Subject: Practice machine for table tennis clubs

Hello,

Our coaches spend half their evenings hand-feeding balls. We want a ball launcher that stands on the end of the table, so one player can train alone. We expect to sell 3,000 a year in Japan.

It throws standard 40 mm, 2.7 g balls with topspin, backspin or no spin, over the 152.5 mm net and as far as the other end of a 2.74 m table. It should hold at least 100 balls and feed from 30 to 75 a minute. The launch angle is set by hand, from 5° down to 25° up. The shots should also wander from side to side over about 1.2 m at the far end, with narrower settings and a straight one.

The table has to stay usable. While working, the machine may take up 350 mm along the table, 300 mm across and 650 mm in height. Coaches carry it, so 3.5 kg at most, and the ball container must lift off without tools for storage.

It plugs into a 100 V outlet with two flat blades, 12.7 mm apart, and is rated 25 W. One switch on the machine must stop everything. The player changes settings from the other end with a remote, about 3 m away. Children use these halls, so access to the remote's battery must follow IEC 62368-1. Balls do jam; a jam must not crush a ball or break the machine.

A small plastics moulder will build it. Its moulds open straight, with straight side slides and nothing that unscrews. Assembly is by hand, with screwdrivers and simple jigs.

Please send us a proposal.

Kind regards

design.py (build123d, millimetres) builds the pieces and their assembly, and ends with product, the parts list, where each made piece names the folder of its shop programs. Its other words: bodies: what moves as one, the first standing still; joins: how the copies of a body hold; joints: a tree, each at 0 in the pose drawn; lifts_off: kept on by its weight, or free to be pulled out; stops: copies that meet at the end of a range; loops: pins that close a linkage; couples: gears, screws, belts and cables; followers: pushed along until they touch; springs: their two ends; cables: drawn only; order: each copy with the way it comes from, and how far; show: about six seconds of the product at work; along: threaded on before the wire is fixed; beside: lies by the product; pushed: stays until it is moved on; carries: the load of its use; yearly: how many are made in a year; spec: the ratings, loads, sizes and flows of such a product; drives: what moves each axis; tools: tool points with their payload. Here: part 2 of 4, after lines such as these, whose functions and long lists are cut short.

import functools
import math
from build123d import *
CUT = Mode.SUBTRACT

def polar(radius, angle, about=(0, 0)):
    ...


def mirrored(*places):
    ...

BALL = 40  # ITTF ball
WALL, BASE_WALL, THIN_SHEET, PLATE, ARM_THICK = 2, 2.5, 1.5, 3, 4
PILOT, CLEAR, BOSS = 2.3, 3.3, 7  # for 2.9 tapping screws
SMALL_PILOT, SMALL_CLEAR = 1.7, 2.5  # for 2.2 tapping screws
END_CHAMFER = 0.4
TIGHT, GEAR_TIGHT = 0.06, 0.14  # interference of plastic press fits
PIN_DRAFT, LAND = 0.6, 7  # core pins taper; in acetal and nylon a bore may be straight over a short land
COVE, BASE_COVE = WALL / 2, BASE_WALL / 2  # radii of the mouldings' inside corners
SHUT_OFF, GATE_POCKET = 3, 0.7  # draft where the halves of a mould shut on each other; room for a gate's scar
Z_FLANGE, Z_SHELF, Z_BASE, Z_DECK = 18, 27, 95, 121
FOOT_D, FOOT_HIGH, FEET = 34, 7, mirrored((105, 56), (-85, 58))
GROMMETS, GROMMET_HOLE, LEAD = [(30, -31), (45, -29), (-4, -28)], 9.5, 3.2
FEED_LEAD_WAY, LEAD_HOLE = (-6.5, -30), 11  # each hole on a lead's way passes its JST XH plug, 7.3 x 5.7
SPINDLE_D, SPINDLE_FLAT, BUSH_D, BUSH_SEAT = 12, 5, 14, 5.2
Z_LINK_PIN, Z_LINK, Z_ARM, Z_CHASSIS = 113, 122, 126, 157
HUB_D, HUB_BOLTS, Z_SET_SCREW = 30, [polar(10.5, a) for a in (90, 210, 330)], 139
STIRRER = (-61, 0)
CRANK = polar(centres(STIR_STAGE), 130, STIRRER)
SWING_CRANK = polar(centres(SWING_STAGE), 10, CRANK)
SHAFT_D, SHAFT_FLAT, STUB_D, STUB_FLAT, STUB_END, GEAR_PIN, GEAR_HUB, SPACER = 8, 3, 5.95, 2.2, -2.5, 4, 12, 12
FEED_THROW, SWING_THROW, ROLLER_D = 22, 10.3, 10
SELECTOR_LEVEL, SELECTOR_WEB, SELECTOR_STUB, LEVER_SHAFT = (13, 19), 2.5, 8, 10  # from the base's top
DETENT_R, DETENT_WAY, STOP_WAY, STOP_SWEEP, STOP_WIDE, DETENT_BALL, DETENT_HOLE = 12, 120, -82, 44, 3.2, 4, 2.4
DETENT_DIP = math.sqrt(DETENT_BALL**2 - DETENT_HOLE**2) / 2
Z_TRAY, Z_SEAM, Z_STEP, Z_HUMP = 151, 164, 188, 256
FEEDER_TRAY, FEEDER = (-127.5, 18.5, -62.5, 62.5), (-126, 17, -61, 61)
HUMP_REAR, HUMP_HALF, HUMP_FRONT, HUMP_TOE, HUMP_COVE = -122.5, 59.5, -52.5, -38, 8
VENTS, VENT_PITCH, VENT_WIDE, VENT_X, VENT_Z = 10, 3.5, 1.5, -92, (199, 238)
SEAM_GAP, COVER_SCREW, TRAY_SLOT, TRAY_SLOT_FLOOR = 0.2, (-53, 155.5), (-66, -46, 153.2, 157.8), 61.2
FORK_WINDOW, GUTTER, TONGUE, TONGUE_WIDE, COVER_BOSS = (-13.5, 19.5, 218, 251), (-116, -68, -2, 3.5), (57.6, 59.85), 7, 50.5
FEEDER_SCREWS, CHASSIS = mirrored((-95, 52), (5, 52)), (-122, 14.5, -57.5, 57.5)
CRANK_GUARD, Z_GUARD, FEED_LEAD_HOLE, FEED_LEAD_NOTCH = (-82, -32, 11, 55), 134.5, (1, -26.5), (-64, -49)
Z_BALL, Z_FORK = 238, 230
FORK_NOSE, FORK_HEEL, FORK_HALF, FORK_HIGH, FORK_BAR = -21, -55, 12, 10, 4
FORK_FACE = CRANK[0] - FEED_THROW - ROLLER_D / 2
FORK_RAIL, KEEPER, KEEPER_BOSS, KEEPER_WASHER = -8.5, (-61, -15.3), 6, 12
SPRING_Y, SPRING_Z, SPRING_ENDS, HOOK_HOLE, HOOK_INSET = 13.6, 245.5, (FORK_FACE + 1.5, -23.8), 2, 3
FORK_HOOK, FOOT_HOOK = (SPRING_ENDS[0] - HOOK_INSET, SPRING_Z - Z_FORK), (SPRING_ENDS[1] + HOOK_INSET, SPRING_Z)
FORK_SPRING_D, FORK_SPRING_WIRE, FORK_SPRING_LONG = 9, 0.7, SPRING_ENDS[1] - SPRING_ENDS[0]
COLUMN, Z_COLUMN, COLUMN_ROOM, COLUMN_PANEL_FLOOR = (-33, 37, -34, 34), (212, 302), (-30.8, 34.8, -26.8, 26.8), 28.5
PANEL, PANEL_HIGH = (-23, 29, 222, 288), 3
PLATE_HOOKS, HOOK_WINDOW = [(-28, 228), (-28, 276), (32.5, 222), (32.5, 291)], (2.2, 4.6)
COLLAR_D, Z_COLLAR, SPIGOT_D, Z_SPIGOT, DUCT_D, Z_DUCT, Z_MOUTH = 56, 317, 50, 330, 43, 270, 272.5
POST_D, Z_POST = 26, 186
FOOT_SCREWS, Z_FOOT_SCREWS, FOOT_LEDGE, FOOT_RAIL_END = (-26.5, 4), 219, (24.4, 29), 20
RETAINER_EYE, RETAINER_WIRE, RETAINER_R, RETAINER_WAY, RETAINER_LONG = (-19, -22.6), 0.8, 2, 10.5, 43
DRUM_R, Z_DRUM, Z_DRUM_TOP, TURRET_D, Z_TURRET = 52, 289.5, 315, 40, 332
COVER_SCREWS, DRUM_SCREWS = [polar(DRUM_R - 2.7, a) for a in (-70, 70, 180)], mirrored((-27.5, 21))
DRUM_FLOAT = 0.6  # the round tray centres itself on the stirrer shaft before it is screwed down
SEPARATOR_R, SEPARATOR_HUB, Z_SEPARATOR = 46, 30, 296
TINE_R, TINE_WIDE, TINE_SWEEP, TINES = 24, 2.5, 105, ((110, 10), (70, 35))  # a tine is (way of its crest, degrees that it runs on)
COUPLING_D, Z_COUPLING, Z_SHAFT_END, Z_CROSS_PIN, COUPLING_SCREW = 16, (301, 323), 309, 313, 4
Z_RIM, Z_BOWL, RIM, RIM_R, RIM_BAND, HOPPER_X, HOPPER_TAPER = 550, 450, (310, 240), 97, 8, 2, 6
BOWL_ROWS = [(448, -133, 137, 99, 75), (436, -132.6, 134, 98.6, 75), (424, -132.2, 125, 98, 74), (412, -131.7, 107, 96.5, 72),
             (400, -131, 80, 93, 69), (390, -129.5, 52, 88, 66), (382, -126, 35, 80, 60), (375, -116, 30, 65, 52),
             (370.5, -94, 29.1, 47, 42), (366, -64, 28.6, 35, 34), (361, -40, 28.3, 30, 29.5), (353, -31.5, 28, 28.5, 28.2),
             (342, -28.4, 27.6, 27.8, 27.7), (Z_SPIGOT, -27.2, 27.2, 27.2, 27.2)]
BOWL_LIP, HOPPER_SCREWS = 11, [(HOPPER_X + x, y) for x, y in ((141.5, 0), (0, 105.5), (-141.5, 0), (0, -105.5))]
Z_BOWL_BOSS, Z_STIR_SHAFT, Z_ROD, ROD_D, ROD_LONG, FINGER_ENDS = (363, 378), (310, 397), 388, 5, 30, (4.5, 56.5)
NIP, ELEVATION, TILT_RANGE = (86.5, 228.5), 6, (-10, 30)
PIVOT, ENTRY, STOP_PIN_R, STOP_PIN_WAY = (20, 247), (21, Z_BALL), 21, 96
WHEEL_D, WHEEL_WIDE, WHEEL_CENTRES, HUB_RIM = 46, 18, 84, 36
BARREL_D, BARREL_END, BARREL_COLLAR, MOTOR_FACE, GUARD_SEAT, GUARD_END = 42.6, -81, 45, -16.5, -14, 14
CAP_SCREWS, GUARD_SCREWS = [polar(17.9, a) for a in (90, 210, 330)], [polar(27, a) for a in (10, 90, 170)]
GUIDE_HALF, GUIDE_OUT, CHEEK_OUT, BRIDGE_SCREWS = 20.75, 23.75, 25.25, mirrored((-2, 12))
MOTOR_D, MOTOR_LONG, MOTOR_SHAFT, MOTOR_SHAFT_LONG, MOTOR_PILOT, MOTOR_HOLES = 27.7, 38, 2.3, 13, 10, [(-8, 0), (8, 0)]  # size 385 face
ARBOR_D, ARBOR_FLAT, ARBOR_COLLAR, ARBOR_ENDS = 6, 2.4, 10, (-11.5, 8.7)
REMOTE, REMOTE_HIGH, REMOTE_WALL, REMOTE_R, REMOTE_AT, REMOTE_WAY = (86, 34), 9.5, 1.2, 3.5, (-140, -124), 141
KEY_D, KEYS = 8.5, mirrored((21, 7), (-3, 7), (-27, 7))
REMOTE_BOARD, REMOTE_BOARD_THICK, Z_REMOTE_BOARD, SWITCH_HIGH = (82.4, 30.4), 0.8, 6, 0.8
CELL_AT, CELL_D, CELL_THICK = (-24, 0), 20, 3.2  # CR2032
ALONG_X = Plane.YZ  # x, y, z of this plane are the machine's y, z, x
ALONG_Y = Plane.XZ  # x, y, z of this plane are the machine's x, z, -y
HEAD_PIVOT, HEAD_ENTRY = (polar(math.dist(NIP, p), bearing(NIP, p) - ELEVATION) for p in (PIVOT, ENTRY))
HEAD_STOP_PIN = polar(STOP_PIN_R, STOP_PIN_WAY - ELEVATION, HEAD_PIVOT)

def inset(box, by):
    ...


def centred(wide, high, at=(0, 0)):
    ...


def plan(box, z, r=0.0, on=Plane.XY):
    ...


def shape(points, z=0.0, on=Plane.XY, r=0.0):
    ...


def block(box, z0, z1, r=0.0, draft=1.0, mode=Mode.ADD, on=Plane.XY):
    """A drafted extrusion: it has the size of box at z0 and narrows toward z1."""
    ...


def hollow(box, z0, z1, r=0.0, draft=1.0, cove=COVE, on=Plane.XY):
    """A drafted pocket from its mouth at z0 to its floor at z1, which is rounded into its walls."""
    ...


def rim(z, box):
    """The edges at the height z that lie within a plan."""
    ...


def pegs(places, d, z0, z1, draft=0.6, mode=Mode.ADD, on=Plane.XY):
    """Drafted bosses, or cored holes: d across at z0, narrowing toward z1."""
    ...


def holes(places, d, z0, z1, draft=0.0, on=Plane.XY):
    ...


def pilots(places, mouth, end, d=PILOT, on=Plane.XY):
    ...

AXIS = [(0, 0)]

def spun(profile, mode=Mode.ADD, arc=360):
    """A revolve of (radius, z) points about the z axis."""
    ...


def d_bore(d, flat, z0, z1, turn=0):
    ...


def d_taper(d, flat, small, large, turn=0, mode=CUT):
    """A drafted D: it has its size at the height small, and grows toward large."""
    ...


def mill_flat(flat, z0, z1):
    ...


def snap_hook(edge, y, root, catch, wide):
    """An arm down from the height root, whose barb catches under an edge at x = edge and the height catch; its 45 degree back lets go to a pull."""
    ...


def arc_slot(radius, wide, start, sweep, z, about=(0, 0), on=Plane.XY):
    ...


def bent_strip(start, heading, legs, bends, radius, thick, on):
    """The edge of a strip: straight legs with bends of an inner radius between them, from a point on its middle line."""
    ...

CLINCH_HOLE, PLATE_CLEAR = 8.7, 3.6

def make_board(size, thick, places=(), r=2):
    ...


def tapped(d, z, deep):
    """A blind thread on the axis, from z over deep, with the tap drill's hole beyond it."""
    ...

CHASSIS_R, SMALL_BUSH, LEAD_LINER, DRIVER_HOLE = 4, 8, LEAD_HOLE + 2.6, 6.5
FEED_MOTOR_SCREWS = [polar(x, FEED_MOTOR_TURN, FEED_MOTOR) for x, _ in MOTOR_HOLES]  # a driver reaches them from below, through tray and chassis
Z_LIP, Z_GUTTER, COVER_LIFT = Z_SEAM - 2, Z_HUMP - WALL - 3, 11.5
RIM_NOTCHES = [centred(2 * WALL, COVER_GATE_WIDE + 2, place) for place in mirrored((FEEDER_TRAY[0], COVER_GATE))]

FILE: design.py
def make_feeder_tray():
    floor, chassis = Z_TRAY + WALL, Z_CHASSIS - PLATE
    with BuildPart() as tray:
        block(FEEDER_TRAY, Z_SEAM, Z_TRAY, 6)
        fillet(tray.edges().group_by(Axis.Z)[0], 2.5)
        hollow(inset(FEEDER_TRAY, 2.7), Z_SEAM, floor, 3.3)
        block(inset(FEEDER, -0.15), Z_LIP, Z_SEAM, 4.65, -1, CUT)
        for notch in RIM_NOTCHES:  # they clear the scars of the covers' gates, and take a nail to lift a half
            block(notch, Z_LIP, Z_SEAM, 0, -3, CUT)
        block(CRANK_GUARD, Z_TRAY, Z_GUARD, 4)  # skirt round the swing crank and its clutch; the link runs under it
        block(inset(CRANK_GUARD, 1.9), Z_TRAY, Z_GUARD, 2, -0.6, CUT)
        fillet(rim(Z_TRAY, inset(CRANK_GUARD, -1)), COVE)
        pegs(FEEDER_SCREWS, 8, chassis, floor, -1)
        holes(FEEDER_SCREWS, PLATE_CLEAR, Z_TRAY, chassis)
        # The feed motor's lead slides freely in a rounded liner as the feeder swings
        pegs([FEED_LEAD_HOLE], LEAD_LINER, Z_CHASSIS + 1, floor, -1)
        holes([FEED_LEAD_HOLE], LEAD_HOLE + 1.6, Z_TRAY, floor, 22)
        for places, d in (AXIS, HUB_D + 1), ([SWING_CRANK], STUB_D + 2), ([FEED_LEAD_HOLE], LEAD_HOLE), (FEED_MOTOR_SCREWS, DRIVER_HOLE):
            holes(places, d, Z_TRAY, Z_CHASSIS + 1)
        # On each side a sunk screw pinches the tongue of a cover half against a boss
        for side in (1, -1):
            block((COVER_SCREW[0] - 2.5, COVER_SCREW[0] + 2.5, *sorted((-side * COVER_BOSS, -side * (TONGUE[0] + 0.25)))), floor, COVER_SCREW[1] + 2.1, 0, 0.6)
            block(TRAY_SLOT, side * TRAY_SLOT_FLOOR, side * (FEEDER_TRAY[3] + 1), 2.2, 0, CUT, ALONG_Y)
            holes([COVER_SCREW], SMALL_CLEAR, side * (TONGUE[0] + 1), side * FEEDER_TRAY[3], on=ALONG_Y)
            holes([COVER_SCREW], SMALL_PILOT, side * COVER_BOSS, side * (TONGUE[0] + 1), on=ALONG_Y)
    return tray.part


def hump_front(z, wall):
    lean = (HUMP_TOE - HUMP_FRONT) / (Z_HUMP - Z_STEP)
    return HUMP_TOE - lean * (z - Z_STEP) - wall * math.hypot(1, lean)


def hump(wall):
    """The feeder's tall part, less a wall; its foot is buried in the low part."""
    deck, top, low, toe = Z_STEP - wall - 0.3, Z_HUMP - wall, Z_STEP - 12, HUMP_TOE + 16
    with BuildPart() as body:
        with BuildSketch(ALONG_Y) as side:
            Polygon((-140, low), (toe, low), (toe, deck), (hump_front(deck, wall), deck), (hump_front(top, wall), top), (-140, top), align=None)
            fillet(side.vertices().sort_by_distance((hump_front(deck, wall), deck, 0))[0], HUMP_COVE + wall)
        extrude(amount=70, both=True)
        block(inset((HUMP_REAR, 0, -HUMP_HALF, HUMP_HALF), wall - 0.2), low - 1, Z_HUMP + 1, 0, 1, Mode.INTERSECT)
        if wall in (0, WALL):
            crease = [e for e in body.edges() if e.center().Z > low + 1 and e.center().X < toe - 0.1]
            fillet([e for e in crease if abs(e.center().Y) > 1 or e.center().Z > top - 0.1], COVE if wall else 2.5)
    return body.part


def seam(side, z):
    """The edge of the left (1) or right (-1) cover half, as (y, z); the seam leans by the draft."""
    return (Z_HUMP - z) * math.tan(math.radians(PIN_DRAFT)) + side * SEAM_GAP / 2, z


def beside_seam(side, toward):
    """The section of all that lies to one side of a half's edge."""
    return shape([seam(side, Z_TRAY), seam(side, Z_HUMP), (toward * 90, Z_HUMP), (toward * 90, Z_TRAY)], -150, ALONG_X)


def cover_half(side):
    """Each half lifts out of the tray and comes away sideways, with the column in place."""
    vents = [(VENT_X + VENT_PITCH * (k - (VENTS - 1) / 2), sum(VENT_Z) / 2) for k in range(VENTS)]
    block(FEEDER, Z_LIP, Z_STEP, 4.5)
    fillet(edges().group_by(Axis.Z)[-1], 1.1)
    add(hump(0))
    hollow(inset(FEEDER, WALL), Z_LIP, Z_STEP - WALL, 2.5)
    add(hump(WALL), mode=CUT)
    extrude(beside_seam(side, -side), 200, dir=(1, 0, 0), mode=CUT)
    block(FORK_WINDOW, HUMP_FRONT - 4, HUMP_TOE, 0, 0, CUT, ALONG_X)
    holes([STIRRER], SHAFT_D + 1, Z_GUTTER, Z_HUMP)
    holes(AXIS, POST_D + 0.6, Z_STEP - 3, Z_STEP + 1)
    block(centred(TONGUE_WIDE, TONGUE[1] - TONGUE[0], (COVER_SCREW[0], side * sum(TONGUE) / 2)), Z_STEP - WALL + 0.5, Z_TRAY + WALL + 0.2, 0, 0.5)
    chamfer(edges().group_by(Axis.Z)[0].sort_by(Axis.Y)[-1 if side > 0 else 0], 0.6)  # leads the tongue in, and clears the tray's corner
    holes([COVER_SCREW], SMALL_CLEAR, 0, -side * FEEDER[3], on=ALONG_Y)
    for vent in vents:
        block(centred(VENT_WIDE, VENT_Z[1] - VENT_Z[0], vent), 0, -side * FEEDER[3], 0, 0, CUT, ALONG_Y)


def make_feeder_cover():
    """The right half; a gutter under its edge takes the rib of the left half."""
    (rear, front, right, left), floor, roof = GUTTER, Z_GUTTER + 1.2, Z_HUMP - WALL
    with BuildPart() as cover:
        cover_half(-1)
        extrude(shape([(right, roof), (right, Z_GUTTER), (left, Z_GUTTER), (left, roof - 0.2), (left - 1.5, roof - 0.2), (left - 1.5, floor),
                       seam(-1, floor), seam(-1, roof)], rear, ALONG_X), front - rear, dir=(1, 0, 0))
    return cover.part


def make_left_feeder_cover():
    (rear, front, _, left), tip, roof = GUTTER, Z_GUTTER + 1.4, Z_HUMP - WALL
    with BuildPart() as cover:
        cover_half(1)
        extrude(shape([seam(1, roof), seam(1, tip), (left - 2, tip), (left - 1.7, tip + 0.3), (left - 1.7, roof)], rear, ALONG_X), front - rear, dir=(1, 0, 0))
    return cover.part


FORK_WEB = FORK_HIGH - WALL
HEEL_LEAD = 1  # leads the pusher's heel back between its guides and onto its rest


def make_fork():
    """Drawn back; z = 0 is its underside. The crank's roller bears on the cross bar."""
    back, far, pusher = FORK_FACE - FORK_BAR, CRANK[1] + FEED_THROW + 2.5, (FORK_HEEL, FORK_NOSE, -FORK_HALF, FORK_HALF)
    with BuildPart() as fork:
        with BuildPart():  # the crest of the pusher, which holds the next ball up
            block(inset(pusher, -2), FORK_WEB, FORK_HIGH, 0, 0)
            block((FORK_HEEL, FORK_NOSE, -5, 5), FORK_WEB, 2 * FORK_HIGH, 0, 0.6)
            fillet(rim(FORK_HIGH, inset(pusher, -1)), COVE)
            block(pusher, FORK_WEB, 2 * FORK_HIGH, 0, 0.6, Mode.INTERSECT)
        block(pusher, FORK_WEB, 0, 0, 0.6)
        heel = fork.edges().filter_by_position(Axis.X, FORK_HEEL - 1, FORK_HEEL + 1)
        chamfer([heel.sort_by(Axis.Z)[0], *heel.filter_by_position(Axis.Y, FORK_HALF - 1, FORK_HALF)], HEEL_LEAD)
        for box in (back, FORK_HEEL + 5, -FORK_HALF, 2 * FORK_RAIL + FORK_HALF), (back, FORK_FACE, -FORK_HALF, far):
            block(box, FORK_WEB, FORK_HIGH, 0, 0.6)
            block(box, FORK_WEB, 0, 0, 0.6)
        # The left leg passes over the roller, and keeps the fork between its guides at full stroke
        extrude(shape([(FORK_FACE - 1, 5), (FORK_HEEL + 1, 5), (FORK_HEEL + 1, FORK_HALF - 0.05), (FORK_FACE + 9, FORK_HALF - 0.05), (FORK_FACE + 3, far - 0.2),
                       (FORK_FACE - 1, far - 0.2)], FORK_WEB), WALL, dir=(0, 0, 1))
        with BuildSketch(ALONG_Y.offset(-5)):  # the corner between the cross bar and that leg
            with Locations((FORK_FACE - 0.05, FORK_WEB)):
                Rectangle(2 * COVE, 2 * COVE)
                with Locations((COVE, -COVE)):
                    Circle(COVE, mode=CUT)
        extrude(amount=5.2 - far)
        block((back + 0.1, SPRING_ENDS[0], SPRING_Y - 1.4, SPRING_Y + 1.4), FORK_HIGH, FORK_HOOK[1] + 3, 0, 0.6)  # the spring hooks through this lug
        holes([FORK_HOOK], HOOK_HOLE, -SPRING_Y - 2, 2 - SPRING_Y, on=ALONG_Y)
        hollow((FORK_FACE - 1.5, FORK_HEEL + 4, FORK_RAIL - 1.6, FORK_RAIL + 1.6), 0, 7.5, 0, 0.6)
        hollow((FORK_HEEL + WALL, FORK_NOSE - WALL, -10.1, 10.1), 0, 7.5, 1.2, 0.6)
        hollow((FORK_HEEL + WALL, FORK_NOSE - WALL, -3, 3), 0, 2 * FORK_HIGH - WALL, 1.2, 0.6)
    return fork.part


# ================================================================ Column
Z_FLOOR = Z_COLUMN[0] + BASE_WALL
Z_RETAINER = Z_BALL - RETAINER_WIRE / 2
FOOT_HALF = COLUMN_ROOM[3] - 0.2


def make_column_foot():
    """The post, the ball's seat and the fork's front guide."""
    low, seat = Z_COLUMN[0], Z_BALL - BALL / 2 + 0.5
    with BuildPart() as foot:
        block((COLUMN_ROOM[0] + 0.2, 8.2, -FOOT_HALF, FOOT_HALF), low, Z_FLOOR, 1, 0)
        block((0, FOOT_RAIL_END + 0.5, -6.3, 6.3), low, Z_FLOOR, 1, 0)
        pegs(AXIS, POST_D, low, Z_POST, 0.6)
        spun([(8.1, Z_POST), (11, Z_POST), (10.75, low), (8.35, low)], CUT)
        pegs(AXIS, POST_D, low, low + 1, 0)
        with BuildPart(mode=CUT):  # a tapered socket; three straight ribs grip the spindle
            d_taper(SPINDLE_D + 0.06, SPINDLE_FLAT + 0.06, low, Z_POST, -90, Mode.ADD)
            with BuildSketch(Plane.XY.offset(Z_POST)):
                with PolarLocations(SPINDLE_D / 2, 3, -90):
                    Rectangle(4, 1.2)
            extrude(amount=low - Z_POST, mode=CUT)
        d_bore(SPINDLE_D - 0.05, SPINDLE_FLAT, Z_POST, low, -90)
        holes(AXIS, 4.4, low, Z_FLOOR)
        for side in (1, -1):
            across = lambda a, b: sorted((side * a, side * b))
            block((COLUMN_ROOM[0] + 0.2, 8.2, *across(*FOOT_LEDGE)), low, low - 2.2, 1, 0)  # the column stands on this ledge
            block((-22, FOOT_RAIL_END, *across(4.4, 6.3)), Z_FLOOR, seat, 0, 1)
            block((-24, -17.6, *across(FORK_HALF + 0.1, FORK_HALF + 3.2)), Z_FLOOR, Z_DRUM - 3, 0, 0.5)
            block((-30, -22, *across(FORK_HALF + 0.1, FORK_HALF + 3.2)), Z_FLOOR, Z_FORK + FORK_HIGH, 0, 0.5)
            block((-14, 2, *across(21, 23)), Z_FLOOR, Z_BALL - 4, 0, 0.6)
            for x in FOOT_SCREWS:
                block((x - 3, x + 3, *across(16.5, FOOT_HALF)), Z_FLOOR, Z_FOOT_SCREWS + 3, 0, 0.6)
                block((x - 1, x + 1, *across(5, 17)), Z_FLOOR, seat - 0.5, 0, 1)
        for side in (1, -1):
            pilots([(x, Z_FOOT_SCREWS) for x in FOOT_SCREWS], side * FOOT_HALF, side * 16, on=ALONG_Y)
        block((-30, -27.5, -13, 13), Z_FLOOR, Z_FORK - 0.1, 0, 0.6)
        holes([FOOT_HOOK], HOOK_HOLE, -SPRING_Y - 2, 2 - SPRING_Y, on=ALONG_Y)  # the fork's spring hooks through the left guide
        pegs([RETAINER_EYE], 6, Z_RETAINER, Z_FLOOR, -0.6)
        pilots([RETAINER_EYE], Z_RETAINER, Z_RETAINER - 20)
    return foot.part


RETAINER_TAIL = 4


def make_retaining_spring():
    """An eye for its screw, and a straight leg along +x that leans into the ball's way; its tip keeps a ball from rolling back."""
    with BuildPart() as spring:
        with BuildLine() as path:
            Line((RETAINER_TAIL, RETAINER_R), (0, RETAINER_R))
            CenterArc((0, 0), RETAINER_R, 90, 180)
            Line((0, -RETAINER_R), (RETAINER_LONG, -RETAINER_R))
        with BuildSketch(Plane((RETAINER_LONG, -RETAINER_R, 0), z_dir=(1, 0, 0))):
            Circle(RETAINER_WIRE / 2)
        sweep(path=path.wire())
    return spring.part


RECESS = (COLUMN[0] + 2.6, COLUMN[1] - 2.2, Z_COLUMN[0] + 2.2, Z_COLUMN[1] - 2.2)
PIVOT_SHOULDER, SPIGOT_PLAY, GATE_WIDE = 6, 0.2, 7
MOUTH = (COLUMN_ROOM[1] - 2, COLUMN[1] + 5, *COLUMN_ROOM[2:])
FORK_SLOT, Z_FORK_SLOT = (COLUMN[0] - 5, COLUMN_ROOM[0] + 3, -15.5, 21), Z_FORK + 2 * FORK_HIGH + 1
DRUM_SEAT, DRUM_NOTCH, TRAY_NOTCH = 104.7, COLLAR_D + 2 * DRUM_FLOAT, COLLAR_D + 0.5  # seat and tray's notch at their narrow, lower ends
PLATE_GATE = 4
PRY_NOTCH = centred(PLATE_GATE + 2, 2 * GATE_POCKET, (0, RECESS[2]))


@functools.cache
def make_column():
    low, high = Z_COLUMN
    ceiling, duct, spigot = high - BASE_WALL, DUCT_D / 2, (SPIGOT_D - SPIGOT_PLAY) / 2
    with BuildPart() as column:
        loft([plan(COLUMN, low, 1.5), plan((COLUMN[0] + 0.9, *COLUMN[1:]), high, 1.5)], ruled=True)
        fillet(column.edges().group_by(Axis.Z)[-1], 1)
        with BuildPart(mode=CUT) as room:
            block(COLUMN_ROOM, low, ceiling, 0, 0.5)
            fillet([e for e in room.edges() if e.center().Z > low + 1], COVE)
        # Collar, hopper spigot and drop duct
        spun([(0, Z_DUCT), (duct + 2, Z_DUCT), (duct + 2.4, ceiling), (COLLAR_D / 2, ceiling), (COLLAR_D / 2, high), (COLLAR_D / 2 - 0.2, Z_COLLAR),
              (spigot, Z_COLLAR), (spigot - 0.12, Z_SPIGOT - 1), (spigot - 0.42, Z_SPIGOT), (0, Z_SPIGOT)])
        spun([(0, Z_DUCT), (duct + 0.4, Z_DUCT), (duct, high), (duct + 0.3, Z_COLLAR), (duct + 2, Z_SPIGOT), (0, Z_SPIGOT)], CUT)
        spun([(duct + 2.4, ceiling), (duct + 2.8, ceiling - WALL), (duct + 4.4, ceiling - WALL), (duct + 4.2, Z_COLLAR - 2.5), (duct + 2.6, Z_COLLAR - 2.5)], CUT)
        fillet(rim(Z_COLLAR - 2.5, COLUMN), 0.7)
        block((SPIGOT_D / 2 - 1, COLLAR_D / 2 - 1, -2, 2), Z_COLLAR, Z_COLLAR + 3, 0, 2)  # key of the bowl
        with BuildPart(mode=CUT):  # two pockets for the scars of the bowl's gates
            spun([(spigot, Z_COLLAR), (spigot + 0.1, Z_COLLAR - GATE_POCKET), (spigot + 1.8, Z_COLLAR - GATE_POCKET), (spigot + 1.9, Z_COLLAR)])
            block(centred(GATE_WIDE + 2, COLLAR_D), Z_COLLAR, Z_COLLAR - 1, 0, 5, Mode.INTERSECT)
        # Seat of the round tray, open to the duct for the separator
        holes([STIRRER], DRUM_SEAT, Z_DRUM, high, -SHUT_OFF)
        with BuildPart(mode=CUT):
            pegs([STIRRER], DRUM_SEAT + 1.5, high, Z_DUCT, -0.6)
            pegs(AXIS, DUCT_D + 6, Z_DUCT, high, 0, Mode.INTERSECT)
        pegs(DRUM_SCREWS, BOSS, Z_DRUM, Z_DRUM - 9, 1)
        pilots(DRUM_SCREWS, Z_DRUM, Z_DRUM - 9)
        # Mouth for the ball guide, and the fork's slot
        block(MOUTH, low, Z_MOUTH, 0, 0.5, CUT)
        block(FORK_SLOT, low, Z_FORK_SLOT, 0, 3, CUT)
        pegs([(-11, 288)], 12, COLUMN[1] - 1, COLUMN[1] + 0.6, 10, on=ALONG_X)
        # Recesses under the side plates, with the tilt pivot and its stop slot
        for side in (1, -1):
            hollow(inset(RECESS, -0.1), side * COLUMN[3], side * COLUMN_PANEL_FLOOR, on=ALONG_Y)
            block(PRY_NOTCH, side * (COLUMN[3] - WALL - 1), side * COLUMN[3], 0, -1, CUT, ALONG_Y)  # clears the scar of the plate's gate, and takes a blade to lift the plate
            inner, outer = side * (COLUMN_ROOM[3] - 1.2), side * COLUMN[3]
            holes([PIVOT], PIVOT_SHOULDER + 0.15, inner, outer, on=ALONG_Y)
            holes([(x, Z_FOOT_SCREWS) for x in FOOT_SCREWS], CLEAR - 0.2, inner, outer, on=ALONG_Y)
            for x, z in PLATE_HOOKS:
                block(centred(*HOOK_WINDOW, (x - math.copysign(HOOK_WINDOW[0] / 2, x), z)), inner, outer, 0, 0, CUT, ALONG_Y)
            slot = arc_slot(STOP_PIN_R, STOP_PIN_D + 0.2, STOP_PIN_WAY + TILT_RANGE[0] - ELEVATION, TILT_RANGE[1] - TILT_RANGE[0], inner, PIVOT, ALONG_Y)
            extrude(slot, abs(outer - inner), dir=(0, -side, 0), mode=CUT)
    return column.part


def side_plate():
    """z = 0 is the column's side."""
    deep = COLUMN_PANEL_FLOOR - COLUMN[3]
    block(inset(RECESS, 0.1), -WALL, 0, 0, 0)
    block((RECESS[0] - 1, -19, Z_DRUM - 0.3, Z_COLUMN[1]), -WALL, 0, 0, 0, CUT)
    block(PANEL, 0, PANEL_HIGH, 2, 8)
    block(inset(PANEL, 0.2), -WALL, deep, 1.8, 1)
    block(inset(PANEL, 1.9), deep, PANEL_HIGH - WALL, 0.8, 1, CUT)
    for x, z in PLATE_HOOKS:
        snap_hook(x, z, -WALL, COLUMN_ROOM[3] - (z - Z_COLUMN[0]) * math.tan(math.radians(0.5)) - COLUMN[3], 4)


def make_right_plate():
    with BuildPart() as plate:
        side_plate()
    return plate.part


def make_left_plate():
    with BuildPart() as plate:
        side_plate()
        mirror(about=Plane.YZ, mode=Mode.REPLACE)
    return plate.part


# ================================================================ Separator drum and stirrer; their origin is on the stirrer's axis
NECK = (-STIRRER[0], 0)
COVER_POCKET, STIR_BUSH, Z_TRAY_BUSH = 4.5, 10, Z_SEPARATOR - 1.5


def make_round_tray():
    top, floor = Z_COLUMN[1], Z_DRUM + WALL
    screws = [(x - STIRRER[0], y) for x, y in DRUM_SCREWS]
    with BuildPart() as tray:
        pegs(AXIS, 2 * DRUM_R, top, Z_DRUM, 1)
        fillet(tray.edges().group_by(Axis.Z)[0], 1.2)
        holes(AXIS, 2 * (DRUM_R - WALL), top, floor, 1)
        fillet(rim(floor, centred(2 * DRUM_R, 2 * DRUM_R)), COVE)
        pegs(COVER_SCREWS, 4.5, top, floor, -0.6)
        pilots(COVER_SCREWS, top, floor + 3, SMALL_PILOT)
        pegs(AXIS, STIR_BUSH + 4, Z_TRAY_BUSH, floor, -1)
        holes(AXIS, STIR_BUSH, Z_DRUM, top)
        holes([NECK], TRAY_NOTCH, Z_DRUM, top + 1, -SHUT_OFF)
        holes(screws, CLEAR + DRUM_FLOAT + 0.1, Z_DRUM, floor)
    return tray.part


def make_separator():
    """Two pairs of trailing tines hold the pile of balls off the fork, and each gap between the pairs lets one ball down.
    A tine that catches a falling ball gives way at 5 N."""
    with BuildPart() as disc:
        with BuildSketch(Plane.XY.offset(Z_SEPARATOR)) as outline:
            Circle(SEPARATOR_HUB)
            for crest, run in [(crest + pair, run) for crest, run in TINES for pair in (0, 180)]:
                add(arc_slot(TINE_R, TINE_WIDE, crest - run, TINE_SWEEP + run, 0, polar(SEPARATOR_R - TINE_R - TINE_WIDE / 2, crest)))
            fillet(outline.vertices().filter_by(lambda v: abs(math.hypot(v.X, v.Y) - SEPARATOR_HUB) < 0.01 and abs(v.Y) > 0.01), 1)
        extrude(amount=PLATE)
        pegs(AXIS, 13, Z_COUPLING[0], Z_SEPARATOR + 1, -1)
        d_bore(SHAFT_D + 0.05, SHAFT_FLAT + 0.03, Z_SEPARATOR, Z_COUPLING[0])
    return disc.part


def make_clear_cover():
    low, r = Z_COLUMN[1], TURRET_D / 2
    with BuildPart() as cover:
        pegs(AXIS, 2 * DRUM_R, low, Z_DRUM_TOP, 1)
        fillet(cover.edges().group_by(Axis.Z)[-1], 1.2)
        holes([NECK], DRUM_NOTCH, low, Z_DRUM_TOP, -1)
        pegs(AXIS, TURRET_D + 0.6, Z_DRUM_TOP, Z_TURRET, 1)
        fillet(cover.edges().group_by(Axis.Z)[-1], 1.2)
        fillet(rim(Z_DRUM_TOP, centred(TURRET_D + 2, TURRET_D + 2)), COVE)
        with BuildPart(mode=CUT) as room:
            spun([(0, low), (DRUM_R - WALL, low), (DRUM_R - WALL - 0.2, Z_DRUM_TOP - WALL), (r - 1.7, Z_DRUM_TOP - WALL), (r - WALL, Z_TURRET - WALL), (0, Z_TURRET - WALL)])
            holes([NECK], DRUM_NOTCH + 2 * WALL, low, Z_DRUM_TOP, -1)
            fillet([e for e in room.edges() if e.center().Z > low + 1 and e.geom_type != GeomType.LINE], COVE)
        pegs(COVER_SCREWS, 7.2, low, Z_DRUM_TOP, PIN_DRAFT)
        holes(COVER_SCREWS, COVER_POCKET, low + WALL, Z_DRUM_TOP, -PIN_DRAFT)
        holes(COVER_SCREWS, SMALL_CLEAR, low, low + WALL)
        holes(AXIS, SHAFT_D + 2, Z_TURRET - 3, Z_TURRET)
    return cover.part


CROSS_PIN, COUPLING_BORE, COUPLING_MOUTH, COUPLING_CONE = 2, 8.1, 0.8, (2.5, 4)


def make_coupling():
    """Its set screw is toward +x."""
    (low, high), r, bore = Z_COUPLING, COUPLING_D / 2, COUPLING_BORE / 2
    with BuildPart() as coupling:
        spun([(bore, low), (r - END_CHAMFER, low), (r, low + END_CHAMFER), (r, high - COUPLING_CONE[1]), (r - COUPLING_CONE[0], high),
              (bore + COUPLING_MOUTH, high), (bore, high - COUPLING_MOUTH)])
        holes([(0, low + COUPLING_SCREW)], 4, 0, r, on=ALONG_X)  # M4
        holes([(0, Z_CROSS_PIN)], CROSS_PIN - 0.02, -r, r, on=ALONG_X)
    return coupling.part


STIR_GROOVE, STIR_SLOT, ROD_HOLE, ROD_TAP = (6, 0.75), (2.5, 6), ROD_D + 0.1, 10.5
STIR_FLOAT = 4.6  # the hopper seats with the shaft standing on the coupling's pin; the shaft drops when the pin comes round
STIR_GROOVES = (Z_BOWL_BOSS[0] - STIR_FLOAT - STIR_GROOVE[1], Z_BOWL_BOSS[1] + 1.1)


def make_stirring_shaft():
    (low, high), r, c = Z_STIR_SHAFT, SHAFT_D / 2, END_CHAMFER
    with BuildPart() as shaft:
        spun([(0, low), (r - c, low), (r, low + c), (r, high - c), (r - c, high), (0, high)])
        for z in STIR_GROOVES:  # for DIN 6799 6
            spun([(STIR_GROOVE[0] / 2, z), (r, z), (r, z + STIR_GROOVE[1]), (STIR_GROOVE[0] / 2, z + STIR_GROOVE[1])], CUT)
        block(centred(10, STIR_SLOT[0]), low, low + STIR_SLOT[1], 0, 0, CUT)  # slips over the coupling's pin
        holes([(0, Z_ROD)], ROD_HOLE, -r, r, on=ALONG_X)
        tapped(3, high, -ROD_TAP)
    return shaft.part


def make_finger():
    """A 6 x 4 tube, stretched over the rod's end. It gives way at about 3 N, so that it can't pinch a ball against the bowl."""
    (root, tip), end, r = FINGER_ENDS, ROD_LONG / 2, ROD_D / 2
    with BuildPart() as finger:
        spun([(r, root), (r + 0.9, root), (r + 0.9, end), (3, end + 3), (3, tip), (2, tip), (2, end + 3), (r, end)])
    return finger.part


# ================================================================ Hopper
def bowl_ring(row, count=32):
    """Points at even steps round a row's rounded rectangle, from its front."""
    z, rear, front, half, r = row
    a, b = (front - rear) / 2 - r, half - r
    quarter, points = a + b + math.pi * r / 2, []
    for k in range(count // 4 + 1):
        s = 4 * quarter * k / count - b
        turn = min(max(s / r, 0), math.pi / 2)
        points.append((a + r * math.cos(turn) - max(s - math.pi * r / 2, 0), b + r * math.sin(turn) + min(s, 0)))
    points += [(-x, y) for x, y in points[-2::-1]]
    points += [(x, -y) for x, y in points[-2:0:-1]]
    return [Vector(x + (front + rear) / 2, y, z) for x, y in points]


@functools.cache
def bowl_body(wall):
    """The bowl's outside, or what lies a wall inside it."""
    rings, wires = [bowl_ring(row) for row in BOWL_ROWS], []
    for k, ring in enumerate(rings):
        above, below, moved = rings[max(k - 1, 0)], rings[min(k + 1, len(rings) - 1)], []
        for i, point in enumerate(ring):
            rise = (above[i] - point).normalized() + (point - below[i]).normalized() if 0 < k < len(rings) - 1 else Vector(0, 0, 1)
            moved.append(point + rise.cross(ring[(i + 1) % len(ring)] - ring[i - 1]).normalized() * wall)
        wires.append(Wire([Edge.make_spline(moved, periodic=True, parameters=list(range(len(moved) + 1)))]))
    return Solid.make_loft(wires)


BOWL_PLAN, BOWL_R = (*BOWL_ROWS[0][1:3], -BOWL_ROWS[0][3], BOWL_ROWS[0][3]), BOWL_ROWS[0][4]
WALL_GATE = (6, 13)  # from the hopper's middle

@functools.cache
def make_bowl():
    under, neck = Z_BOWL - WALL, BOWL_ROWS[-1][3]
    with BuildPart() as bowl:
        add(bowl_body(0))
        add(bowl_body(WALL), mode=CUT)
        with BuildPart():
            block(inset(BOWL_PLAN, -BOWL_LIP), under, Z_BOWL, BOWL_R + BOWL_LIP, 0)
            block(inset(BOWL_PLAN, WALL - 0.5), under, Z_BOWL, BOWL_R - WALL + 0.5, 0, CUT)
        fillet(max(rim(under, inset(BOWL_PLAN, -1)), key=lambda e: e.length), COVE)
        for y in BOWL_PLAN[2:]:  # two pockets for the scars of the wall's gates, whichever way round it is put on
            block(centred(2 * WALL_GATE[1] + 4, 6, (HOPPER_X, y)), Z_BOWL, Z_BOWL - GATE_POCKET, 0, 5, CUT)
        spun([(SPIGOT_D / 2, Z_COLLAR), (neck - 0.3, Z_COLLAR), (neck - 0.1, Z_SPIGOT), (SPIGOT_D / 2 + 0.12, Z_SPIGOT)])  # socket on the column's spigot
        block((neck - 5, neck + 2, -2.2, 2.2), Z_COLLAR, Z_COLLAR + 3.3, 0, 2, CUT)
        pegs([STIRRER], 14, Z_BOWL_BOSS[1], Z_BOWL_BOSS[0] + 3, -1)
        pegs([STIRRER], 14.2, Z_BOWL_BOSS[0], Z_BOWL_BOSS[0] + 3, -2)
        holes([STIRRER], STIR_BUSH, Z_BOWL_BOSS[0] - 1, Z_BOWL_BOSS[1])
        holes(HOPPER_SCREWS, CLEAR, under, Z_BOWL)
    return bowl.part


RIM_PLAN = centred(*RIM, (HOPPER_X, 0))


def hopper_plan(z, less):
    """The wall's outline at z, less so much."""
    by = less + 1 + (HOPPER_TAPER - 1) * (Z_RIM - RIM_BAND - z) / (Z_RIM - RIM_BAND - Z_BOWL)
    return plan(inset(RIM_PLAN, by), z, RIM_R - by)


@functools.cache
def make_hopper_wall():
    with BuildPart() as wall:
        loft([hopper_plan(Z_BOWL, 0), hopper_plan(Z_RIM - RIM_BAND, 0)], ruled=True)
        fillet(wall.edges().group_by(Axis.Z)[0], 3)
        block(RIM_PLAN, Z_RIM, Z_RIM - RIM_BAND, RIM_R, 2)
        loft([hopper_plan(Z_BOWL + WALL, WALL), hopper_plan(Z_RIM, WALL)], ruled=True, mode=CUT)
        fillet(rim(Z_BOWL + WALL, RIM_PLAN), COVE)
        block(inset(BOWL_PLAN, WALL), Z_BOWL, Z_BOWL + WALL, BOWL_R - WALL, 0, CUT)
        pegs(HOPPER_SCREWS, 6.4, Z_BOWL + WALL, Z_BOWL + 8.5, 2)
        holes(HOPPER_SCREWS, PILOT + 0.15, Z_BOWL, Z_BOWL + 9)
    return wall.part


# ================================================================ Head
GUIDE_TOP, GUIDE_HEEL = [(-56, 41), (-61.5, 50.2), (-66.5, 50.2), (-74, 38)], [(-70, -7.8), (-53, -23.2), (-31, -24.5)]
GUIDE_LEFT = [(-22, 13), *GUIDE_TOP, (-77, 22), *GUIDE_HEEL, (-23, -26), (-8, -20.5), (-7, -14), (-20, -9)]
GUIDE_RIGHT = [(-19, 18.5), (-28, 18), *GUIDE_TOP, (-74.5, 22), (-68.5, 15), *GUIDE_HEEL, (-14, -23.2), (-11, -18.5), (12, -18.5), (12, 18.5)]
# The ball rolls on two straight rails that lead into the nip. At every tilt a leaf spring stops it short of the wheels,
# and on the next stroke the fork drives it home through the ball behind: one shot a stroke, always at the same point of it.
RAIL_HALF, RAIL_THICK, RAIL_CHANNEL, RAIL_TIE, RAIL_END, RAMP, RAMP_START = 6.8, 3.6, 1.6, (-54, -33), -15, 17.5, 3
RAMP_TOP = polar(math.sqrt(BALL**2 / 4 - RAIL_HALF**2), -90 - RAMP, polar(RAMP_START, -RAMP, HEAD_ENTRY))
LEAF_BAR, Z_LEAF, LEAF_SCREWS = (-53, -46, -25.8, 25.8), 39, mirrored((-49.5, 23.5))
LEAF_WIDE, LEAF_LEGS, LEAF_BENDS, LEAF_R, STRIP = 4, (0.5, 23, 2.5), (-41, 70), 1.5, 0.3
GUIDE_LEAN, GUIDE_PIP, GUIDE_PIP_END = 0.55, (-37.5, 0), -26
FRICTION_D, STOP_PIN_D = 16, 3


def rail_top(x):
    return RAMP_TOP[1] - (x - RAMP_TOP[0]) * math.tan(math.radians(RAMP))


GUIDE_FLOOR = [RAMP_TOP, (RAIL_END, rail_top(RAIL_END))]


def guide_half(z):
    """Half the room between the guide's walls: 41.5 for the ball, with draft."""
    return GUIDE_HALF + (z + 10) * math.tan(math.radians(GUIDE_LEAN))


def guide_channel():
    return shape([(side * guide_half(z), z) for side, z in ((1, -70), (1, 90), (-1, 90), (-1, -70))], -130, ALONG_X)


def floor_section(upper, lower):
    """The strip between two depths under the rails' top."""
    return shape([(x, z - upper) for x, z in GUIDE_FLOOR] + [(x, z - lower) for x, z in GUIDE_FLOOR[::-1]], on=ALONG_Y)


def make_ball_guide():
    with BuildPart() as guide:
        for side, outline in (1, GUIDE_RIGHT), (-1, GUIDE_LEFT):
            extrude(shape(outline, side * 20, ALONG_Y, 1.5), GUIDE_OUT - 20, dir=(0, -side, 0))
            pegs([HEAD_PIVOT], FRICTION_D + 1, side * 21, side * CHEEK_OUT, 0, on=ALONG_Y)  # friction face
            pegs([HEAD_STOP_PIN], 7, side * GUIDE_OUT, side * (CHEEK_OUT + 0.7), 0, on=ALONG_Y)
            rear, front, _, out = LEAF_BAR  # seat of the leaf spring
            extrude(shape([(rear - 0.1, side * 20), (front + 0.1, side * 20), (front, side * out), (rear, side * out)], Z_LEAF), 9, dir=(0, 0, -1))
        pilots(LEAF_SCREWS, Z_LEAF, Z_LEAF - 7.5, SMALL_PILOT)
        extrude(guide_channel(), 200, dir=(1, 0, 0), mode=CUT)
        with BuildPart():
            extrude(floor_section(0, RAIL_THICK), 21.5, both=True)
            extrude(floor_section(-1, RAIL_CHANNEL), RAIL_HALF, both=True, mode=CUT)
            for ends in (-80, RAIL_TIE[0]), (RAIL_TIE[1], 0):
                block((*ends, -RAIL_HALF, RAIL_HALF), -30, 0, 0, 0, CUT)
        fillet([e for e in guide.edges() if abs(e.center().Z - rail_top(e.center().X)) < 0.01 and abs(e.center().Y) > BALL / 2 and e.length > BALL], BASE_COVE)
        pegs([GUIDE_PIP], 4, rail_top(GUIDE_PIP[0]) - RAIL_THICK + 1, GUIDE_PIP_END, 3)  # where the sprue enters
        holes([HEAD_PIVOT], 5, -CHEEK_OUT, CHEEK_OUT, on=ALONG_Y)  # M4 heat-set inserts
        holes([HEAD_STOP_PIN], STOP_PIN_D - TIGHT, -CHEEK_OUT - 1, CHEEK_OUT + 1, on=ALONG_Y)
        holes(BRIDGE_SCREWS, CLEAR, 20, CHEEK_OUT, on=ALONG_Y)
    return guide.part


def make_ball_stop():
    """A bar across the guide's cheeks, with a tongue that stands 2 mm into the ball's way and lets it by at 0.5 N."""
    with BuildPart() as leaf:
        block(LEAF_BAR, Z_LEAF, Z_LEAF + STRIP, 0, 0)
        extrude(bent_strip((LEAF_BAR[1], Z_LEAF + STRIP / 2), 0, LEAF_LEGS, LEAF_BENDS, LEAF_R, STRIP, ALONG_Y), LEAF_WIDE / 2, both=True)
        holes(LEAF_SCREWS, SMALL_CLEAR, Z_LEAF, Z_LEAF + STRIP)
    return leaf.part


BARRELS = [(0, -WHEEL_CENTRES / 2), (0, WHEEL_CENTRES / 2)]
BARREL_BORE, LEAD_NOTCH, LEAD_NOTCH_DEEP = 36.2, 238, 14
FLANGE_R, FLANGE_GAP = 29, WHEEL_CENTRES + 2
BRIDGE_FRONT, BRIDGE_RIB, BRIDGE_DOME = 17, 12, 4.6


def on_barrels(places):
    """A pattern of the lower barrel, and its mirror image on the upper one."""
    return mirrored(*[(x, y + WHEEL_CENTRES / 2) for x, y in places])


@functools.cache
def make_carrier():
    """z runs along the axles."""
    bridge, flange = -GUIDE_OUT, GUARD_SEAT - PLATE
    with BuildPart() as carrier:
        pegs(BARRELS, BARREL_D, bridge, BARREL_END, 0.7)
        pegs(BARRELS, BARREL_COLLAR, bridge, GUARD_SEAT, 0.6)
        with BuildPart():
            pegs(BARRELS, BARREL_COLLAR + 0.02, bridge, flange, -1)
            block(centred(70, FLANGE_GAP), bridge, flange, 0, 0, CUT)
        with BuildSketch(Plane.XY.offset(flange)):
            with Locations(BARRELS[1]):
                Circle(FLANGE_R)
            Rectangle(70, FLANGE_GAP, mode=CUT)
            mirror(about=Plane.XZ)
        extrude(amount=PLATE)
        # The bridge, with its edge ribs and two domes over the screws
        block((-20, BRIDGE_FRONT, -36, 36), bridge, bridge - PLATE, 0, 0)
        block((BRIDGE_FRONT - 2.8, BRIDGE_FRONT, -34, 34), bridge, bridge - BRIDGE_RIB, 0, 1)
        block((-20, -17.6, -36, 36), bridge, bridge - 6, 0, 1)
        with BuildPart():
            with Locations(*[(x, y, bridge - BRIDGE_DOME) for x, y in BRIDGE_SCREWS]):
                Sphere(BRIDGE_DOME - 0.1)
            pegs(BRIDGE_SCREWS, 2 * BRIDGE_DOME, bridge - PLATE, bridge - BRIDGE_DOME - 0.6, 3)
        pilots(BRIDGE_SCREWS, bridge, bridge - 7.4)
        with BuildPart(mode=CUT):
            pegs(BARRELS, BARREL_BORE, MOTOR_FACE, BARREL_END, -PIN_DRAFT)
            holes(on_barrels(CAP_SCREWS), 4.2, BARREL_END, MOTOR_FACE, -PIN_DRAFT)
        pilots(on_barrels(CAP_SCREWS), BARREL_END, BARREL_END + 10, SMALL_PILOT)
        holes(BARRELS, MOTOR_PILOT + 0.1, MOTOR_FACE, GUARD_SEAT)
        holes(on_barrels(MOTOR_HOLES), 2.8, MOTOR_FACE, GUARD_SEAT)
        holes(on_barrels([(0, 10.5), (0, -10.5)]), 4, MOTOR_FACE, GUARD_SEAT)  # cooling air
        holes(on_barrels(GUARD_SCREWS), SMALL_CLEAR, flange, GUARD_SEAT)
        for (x, y), side in zip(BARRELS, (-1, 1)):  # notches for the leads
            block((14, 24, -2.4, 2.4), BARREL_END, BARREL_END + LEAD_NOTCH_DEEP, 0, 2, CUT, Plane.XY.shift_origin((x, y, 0)).rotated((0, 0, side * LEAD_NOTCH)))
    return carrier.part


CAP_SLOTS, CAP_SLOT_PITCH, CAP_SLOT_WIDE, CAP_GRILLE = 7, 3.7, 1.7, 29


def make_vent_cap():
    """z = 0 lies on the barrel's end; its outside is toward -z."""
    with BuildPart() as cap:
        pegs(AXIS, BARREL_D - 1.4, 0, -WALL, 1)
        fillet(cap.edges().group_by(Axis.Z)[0], 0.8)
        pegs(AXIS, CAP_GRILLE + 1, -WALL, -WALL - 0.8, 20)
        with BuildSketch():
            with GridLocations(0, CAP_SLOT_PITCH, 1, CAP_SLOTS):
                Rectangle(CAP_GRILLE, CAP_SLOT_WIDE)
            Circle(CAP_GRILLE / 2 - 1.2, mode=Mode.INTERSECT)
        extrude(amount=-4, mode=CUT)
        holes(CAP_SCREWS, SMALL_CLEAR, -3, 0)
    return cap.part


GUARD_R, GUARD_DISC, GUARD_NOSE = WHEEL_D / 2 + 1.8, 22, 20
GUARD_OPEN_HALF = [(-30, GUARD_SEAT), (0, GUARD_SEAT), (1.5, GUARD_END), (-30, GUARD_END)]


def make_guard():
    """A half ring toward +y, an end disc and a nose over the wheel's screw."""
    inner, disc, nose = GUARD_R, GUARD_END - WALL, GUARD_NOSE
    with BuildPart() as guard:
        spun([(inner + 0.3, GUARD_SEAT), (inner + 2.3, GUARD_SEAT), (inner + WALL, GUARD_END - 0.8), (inner + 1.2, GUARD_END), (20, GUARD_END), (20, disc), (inner, disc)], arc=180)
        fillet([e for e in rim(disc, centred(60, 60)) if e.geom_type == GeomType.CIRCLE and e.radius > GUARD_DISC], COVE)
        extrude(shape(GUARD_OPEN_HALF, on=ALONG_X), 30, both=True, mode=CUT)
        spun([(3.5, nose), (3.5, nose - 1.8), (5.4, nose - 1.8), (5.6, disc), (GUARD_DISC, disc), (GUARD_DISC, GUARD_END), (7.5, GUARD_END), (7.3, nose - 0.7), (6.6, nose)])
        pegs(GUARD_SCREWS, 4.4, GUARD_SEAT, GUARD_END, PIN_DRAFT)
        pilots(GUARD_SCREWS, GUARD_SEAT, GUARD_SEAT + 9, SMALL_PILOT + 0.1)
        pilots(GUARD_SCREWS, GUARD_END, GUARD_SEAT + 11, 2)
    return guard.part


ARBOR_BORE, ARBOR_TAP, ARBOR_FLAT_FROM = MOTOR_SHAFT - 0.05, 8.5, -2.5


def make_arbor():
    (low, high), r, seat = ARBOR_ENDS, ARBOR_D / 2, -WHEEL_WIDE / 2
    with BuildPart() as arbor:
        spun([(0, low), (ARBOR_COLLAR / 2, low), (ARBOR_COLLAR / 2, seat), (r, seat), (r, high - END_CHAMFER), (r - END_CHAMFER, high), (0, high)])
        mill_flat(ARBOR_FLAT, ARBOR_FLAT_FROM, high)
        tapped(3, high, -ARBOR_TAP)
        holes(AXIS, ARBOR_BORE, low, high)
    return arbor.part


@functools.cache
def make_wheel_hub():
    half, r = WHEEL_WIDE / 2, HUB_RIM / 2
    with BuildPart() as hub:
        spun([(0, -half), (5, -half), (5.2, half - WALL), (r - 2.1, half - WALL), (r - 1.8, -half), (r, -half), (r - 0.2, half), (0, half)])
        holes(AXIS, ARBOR_D + 0.04, -half, LAND - half)
        d_taper(ARBOR_D + 0.04, ARBOR_FLAT + 0.03, LAND - half, half)
    return hub.part


def make_tyre():
    half, r = WHEEL_WIDE / 2, HUB_RIM / 2
    with BuildPart() as tyre:
        spun([(r, -half), (WHEEL_D / 2, -half), (WHEEL_D / 2, half), (r - 0.2, half)])
        fillet(tyre.edges().filter_by(GeomType.CIRCLE).sort_by(SortBy.RADIUS)[-2:], 1)
    return tyre.part


# ================================================================ Remote; +x is the end that sends
Z_REMOTE_FACE, EMITTER_HOLE, KEY_MAT = REMOTE_HIGH - REMOTE_WALL, 4, (-36, 30, -13.8, 13.8)
Z_EMITTER, KEY_PIP, KEY_POCKET = Z_REMOTE_BOARD - 2, 2, 7.6
DOOR_HALF, DOOR_GRIP, DOOR_LEVEL, DOOR_PLAY = 11.5, -37.8, (Z_REMOTE_BOARD - 3, Z_REMOTE_BOARD - 0.15), 0.2
LATCH_OUT, LATCH_THICK, LATCH_ROOT, LATCH_CATCH, LATCH_BARB = -13.1, 1.4, -30, -41.35, 1
SHELF, SHELF_END, Z_SHELVES = 6.5, CELL_AT[0] + 3.4, (1.5, Z_REMOTE_BOARD - CELL_THICK - 0.1)
DOOR_WAY = (LATCH_OUT - DOOR_PLAY, DOOR_HALF + DOOR_PLAY, -1, Z_REMOTE_BOARD)


def make_remote_case():
    outline, room = centred(*REMOTE), inset(centred(*REMOTE), REMOTE_WALL + 0.2)
    with BuildPart() as case:
        block(outline, Z_REMOTE_FACE, 0, REMOTE_R)
        fillet(case.edges().group_by(Axis.Z)[0], 1)
        hollow(room, Z_REMOTE_FACE, REMOTE_WALL, REMOTE_R - 1.4, cove=REMOTE_WALL / 2)
        for x, y in mirrored(*[(x, REMOTE[1] / 2 - 2.5) for x in (33, 9, -10)], (-34, REMOTE[1] / 2 - 1.85)):  # the board's rests
            block(centred(1, REMOTE[1] - 2 * abs(y) - 2, (x, y)), Z_REMOTE_BOARD, REMOTE_WALL, 0, -1)
        block(centred(1, HOLDER_LEGS[2], (CELL_AT[0] + sum(HOLDER_X) / 2, 0)), Z_REMOTE_BOARD - HOLDER_HIGH - STRIP, REMOTE_WALL, 0, -1)  # backs the cell's holder
        holes([(0, Z_EMITTER)], EMITTER_HOLE, room[1] - 1, outline[1], on=ALONG_X)
        block(DOOR_WAY, DOOR_GRIP + 0.05, outline[0] - 1, 0, -0.6, CUT, ALONG_X)
    return case.part


def make_remote_face():
    room = inset(centred(*REMOTE), REMOTE_WALL + 0.3)
    with BuildPart() as face:
        block(centred(*REMOTE), Z_REMOTE_FACE, REMOTE_HIGH, REMOTE_R, 3)
        with BuildPart():  # tongue in the case's mouth
            block(room, Z_REMOTE_FACE, Z_REMOTE_BOARD + REMOTE_BOARD_THICK + 0.1, REMOTE_R - 1.4, 2)
            block(inset(room, 1), Z_REMOTE_FACE, Z_REMOTE_BOARD, 1, 0, CUT)
        holes(KEYS, KEY_D + 0.5, Z_REMOTE_FACE, REMOTE_HIGH)
    return face.part


def make_key_mat():
    board = Z_REMOTE_BOARD + REMOTE_BOARD_THICK
    with BuildPart() as keys:
        block(KEY_MAT, board, Z_REMOTE_FACE, 2, 0)
        block(inset(KEY_MAT, 1.5), board, Z_REMOTE_FACE - 0.5, 1, 0, CUT)
        pegs(KEYS, KEY_D, Z_REMOTE_FACE, REMOTE_HIGH + 0.7, 3)
        fillet(keys.edges().group_by(Axis.Z)[-1], 0.5)
        # Under each key a pocket clears the switch's frame, and a pip stands 0.25 over its dome
        holes(KEYS, KEY_POCKET, board, Z_REMOTE_FACE - 0.2)
        pegs(KEYS, KEY_PIP, Z_REMOTE_FACE, board + SWITCH_HIGH + 0.25, 0)
    return keys.part


def make_cell_door():
    """A drawer that rings the cell and draws it out. It opens to two movements at once, as IEC 62368-1 asks:
    the latch is pressed aside while a nail pulls in the groove underneath. The cell lies on two shelves, minus side up."""
    (low, high), end, ring = DOOR_LEVEL, -REMOTE[0] / 2, CELL_D / 2 + 0.15
    latch_in, grip_side = LATCH_OUT + LATCH_THICK, LATCH_OUT + 2 * LATCH_THICK
    with BuildPart() as door:
        extrude(shape([(end, DOOR_HALF), (end, grip_side), (LATCH_ROOT, grip_side), (LATCH_ROOT, latch_in), (end - 0.8, latch_in), (end - 0.8, LATCH_OUT),
                       (LATCH_CATCH, LATCH_OUT), (LATCH_CATCH, LATCH_OUT - LATCH_BARB), (LATCH_CATCH + 0.5, LATCH_OUT - LATCH_BARB), (LATCH_CATCH + 2.5, LATCH_OUT),
                       (LATCH_ROOT + 2, LATCH_OUT), (CELL_AT[0], -DOOR_HALF), (CELL_AT[0], DOOR_HALF)], low), high - low, dir=(0, 0, 1))
        pegs([CELL_AT], 2 * DOOR_HALF, low, high, 0)
        block((end, DOOR_GRIP, grip_side, DOOR_HALF), low, 0, 0, 0)
        block((end - 0.8, end + 1.2, LATCH_OUT, latch_in), low, 1, 0, 0)
        block((end + 1.6, DOOR_GRIP - 1.6, grip_side + 2, DOOR_HALF - 2), 0, high - 1.8, 0.5, 1, CUT)
        shelf = [(DOOR_GRIP, SHELF), (SHELF_END, SHELF), (SHELF_END, DOOR_HALF - 0.6), (CELL_AT[0], DOOR_HALF), (LATCH_ROOT, DOOR_HALF), (LATCH_ROOT, -grip_side), (DOOR_GRIP, -grip_side)]
        for side in (1, -1):
            extrude(shape([(x, side * y) for x, y in shelf], low), low - Z_SHELVES[0], dir=(0, 0, -1))
        holes([CELL_AT], 2 * ring, Z_SHELVES[1], high)
    return door.part


HOLDER_X, HOLDER_R, HOLDER_LEGS, HOLDER_BENDS = (4, 9), 0.6, (1.8, 2, 22.4, 2, 1.8), (90, -90, -90, 90)
CONTACT_WIDE, CONTACT_LEGS, CONTACT_BENDS, HOLDER_HIGH = 4, (0.5, 9, 1.5), (2, -32), CELL_THICK + STRIP
HOLDER_HALF = HOLDER_LEGS[2] / 2 + HOLDER_LEGS[0] + 2 * HOLDER_R + STRIP


def make_cell_holder():
    """A bridge over cell and drawer, with a tongue that presses the cell onto its pad; z = 0 is the board, x = 0 the cell's middle."""
    with BuildPart() as holder:
        extrude(bent_strip((-HOLDER_HALF, STRIP / 2), 0, HOLDER_LEGS, HOLDER_BENDS, HOLDER_R, STRIP, ALONG_X.offset(HOLDER_X[0])), HOLDER_X[1] - HOLDER_X[0], dir=(1, 0, 0))
        extrude(bent_strip((HOLDER_X[0], HOLDER_HIGH + STRIP / 2), 180, CONTACT_LEGS, CONTACT_BENDS, HOLDER_R, STRIP, ALONG_Y), CONTACT_WIDE / 2, both=True)
    return holder.part


def make_remote_board():
    return make_board(REMOTE_BOARD, REMOTE_BOARD_THICK)


# ================================================================ Coil springs
# Each is drawn as the tube that its coils fill; the fork's has a hook through a hole at each end
DETENT_SPRING_D, DETENT_SPRING_WIRE = 4, 0.5
DETENT_SPRING_LONG = SELECTOR_LEVEL[0] - DETENT_DIP - math.sqrt(DETENT_BALL**2 - (DETENT_SPRING_D - 2 * DETENT_SPRING_WIRE) ** 2) / 2


def make_ring(bore, outside, thick):
    with BuildPart() as ring:
        spun([(bore / 2, 0), (outside / 2, 0), (outside / 2, thick), (bore / 2, thick)])
    return ring.part


def make_fork_spring():
    return make_ring(FORK_SPRING_D - 2 * FORK_SPRING_WIRE, FORK_SPRING_D, FORK_SPRING_LONG)


def make_detent_spring():
    return make_ring(DETENT_SPRING_D - 2 * DETENT_SPRING_WIRE, DETENT_SPRING_D, DETENT_SPRING_LONG)


# ================================================================ Bought parts
def make_pan_screw(d, long, head, high, point):
    with BuildPart() as screw:
        spun([(0, -long), (0.3 if point else 0.38 * d, -long), (d / 2, -long + (0.8 if point else 0.12) * d), (d / 2, 0), (head / 2, 0),
              (head / 2, 0.5 * high), (0.44 * head, 0.8 * high), (0.3 * head, high), (0, high)])
        for size in (0.55 * head, 0.13 * head), (0.13 * head, 0.55 * head):
            block(centred(*size), 0.5 * high, high, 0, 0, CUT)
    return screw.part


def make_set_screw(d, long):
    with BuildPart() as screw:
        spun([(0, -long), (0.38 * d, -long), (d / 2, 0.12 * d - long), (d / 2, 0), (0, 0)])
        with BuildSketch():
            RegularPolygon(d / 4, 6, major_radius=False)
        extrude(amount=-d / 2, mode=CUT)
    return screw.part


def make_dowel(d, long):
    with BuildPart() as dowel:
        pegs(AXIS, d, 0, long, 0)
        chamfer(dowel.edges().filter_by(GeomType.CIRCLE), d / 10)
    return dowel.part


def make_e_clip(groove, outside, thick):
    with BuildPart() as clip:
        add(make_ring(groove, outside, thick))
        block((0, outside, -0.42 * groove, 0.42 * groove), 0, thick, 0, 0, CUT)
    return clip.part


def make_bush(bore, outside, long, flange):
    """The flange, 1 thick, stands on z = 0."""
    with BuildPart() as bush:
        spun([(bore / 2, 1 - long), (outside / 2, 1 - long), (outside / 2, 0), (flange / 2, 0), (flange / 2, 1), (bore / 2, 1)])
    return bush.part


def make_insert():
    with BuildPart() as insert:
        spun([(2, -4), (2.5, -4), (2.5, 0), (2, 0)])
    return insert.part


def make_clinch_nut():
    with BuildPart() as nut:
        spun([(3, -0.9), (CLINCH_HOLE / 2, -0.9), (CLINCH_HOLE / 2, 0), (5.5, 0), (5.5, 4), (3, 4)])
    return nut.part


FOOT_STUD = 6


def make_foot():
    with BuildPart() as foot:
        spun([(0, 0), (FOOT_D / 2 - 1, 0), (FOOT_D / 2, 1), (FOOT_D / 2, FOOT_HIGH - 1.5), (FOOT_D / 2 - 1.5, FOOT_HIGH), (6.5, FOOT_HIGH + 0.5), (6, Z_FLANGE),
              (3, Z_FLANGE), (3, Z_FLANGE + FOOT_STUD), (0, Z_FLANGE + FOOT_STUD)])
    return foot.part


def make_grommet():
    """z = 0 is the panel's top. It is slit, and goes round a lead that has its plug on; the slit is shut"""
    bore, neck = LEAD / 2 + 0.2, GROMMET_HOLE / 2
    with BuildPart() as grommet:
        spun([(bore, 2), (neck, 2), (neck + 2, 0.8), (neck + 2, 0), (neck, 0), (neck, -BASE_WALL), (neck + 1, -BASE_WALL), (neck + 0.5, -BASE_WALL - 1.5), (bore, -BASE_WALL - 1.5)])
    return grommet.part


TIE_WIDE = 2.5


def make_cable_tie():
    """Round a lead, behind the hole that it passes: the lead's strain relief."""
    with BuildPart() as tie:
        add(make_ring(LEAD, LEAD + 2, TIE_WIDE))
        block((LEAD / 2 + 0.3, LEAD / 2 + 4, -2, 2), 0, TIE_WIDE, 0, 0)
    return tie.part


TERMINAL_R, TERMINAL_LONG = 9, 5
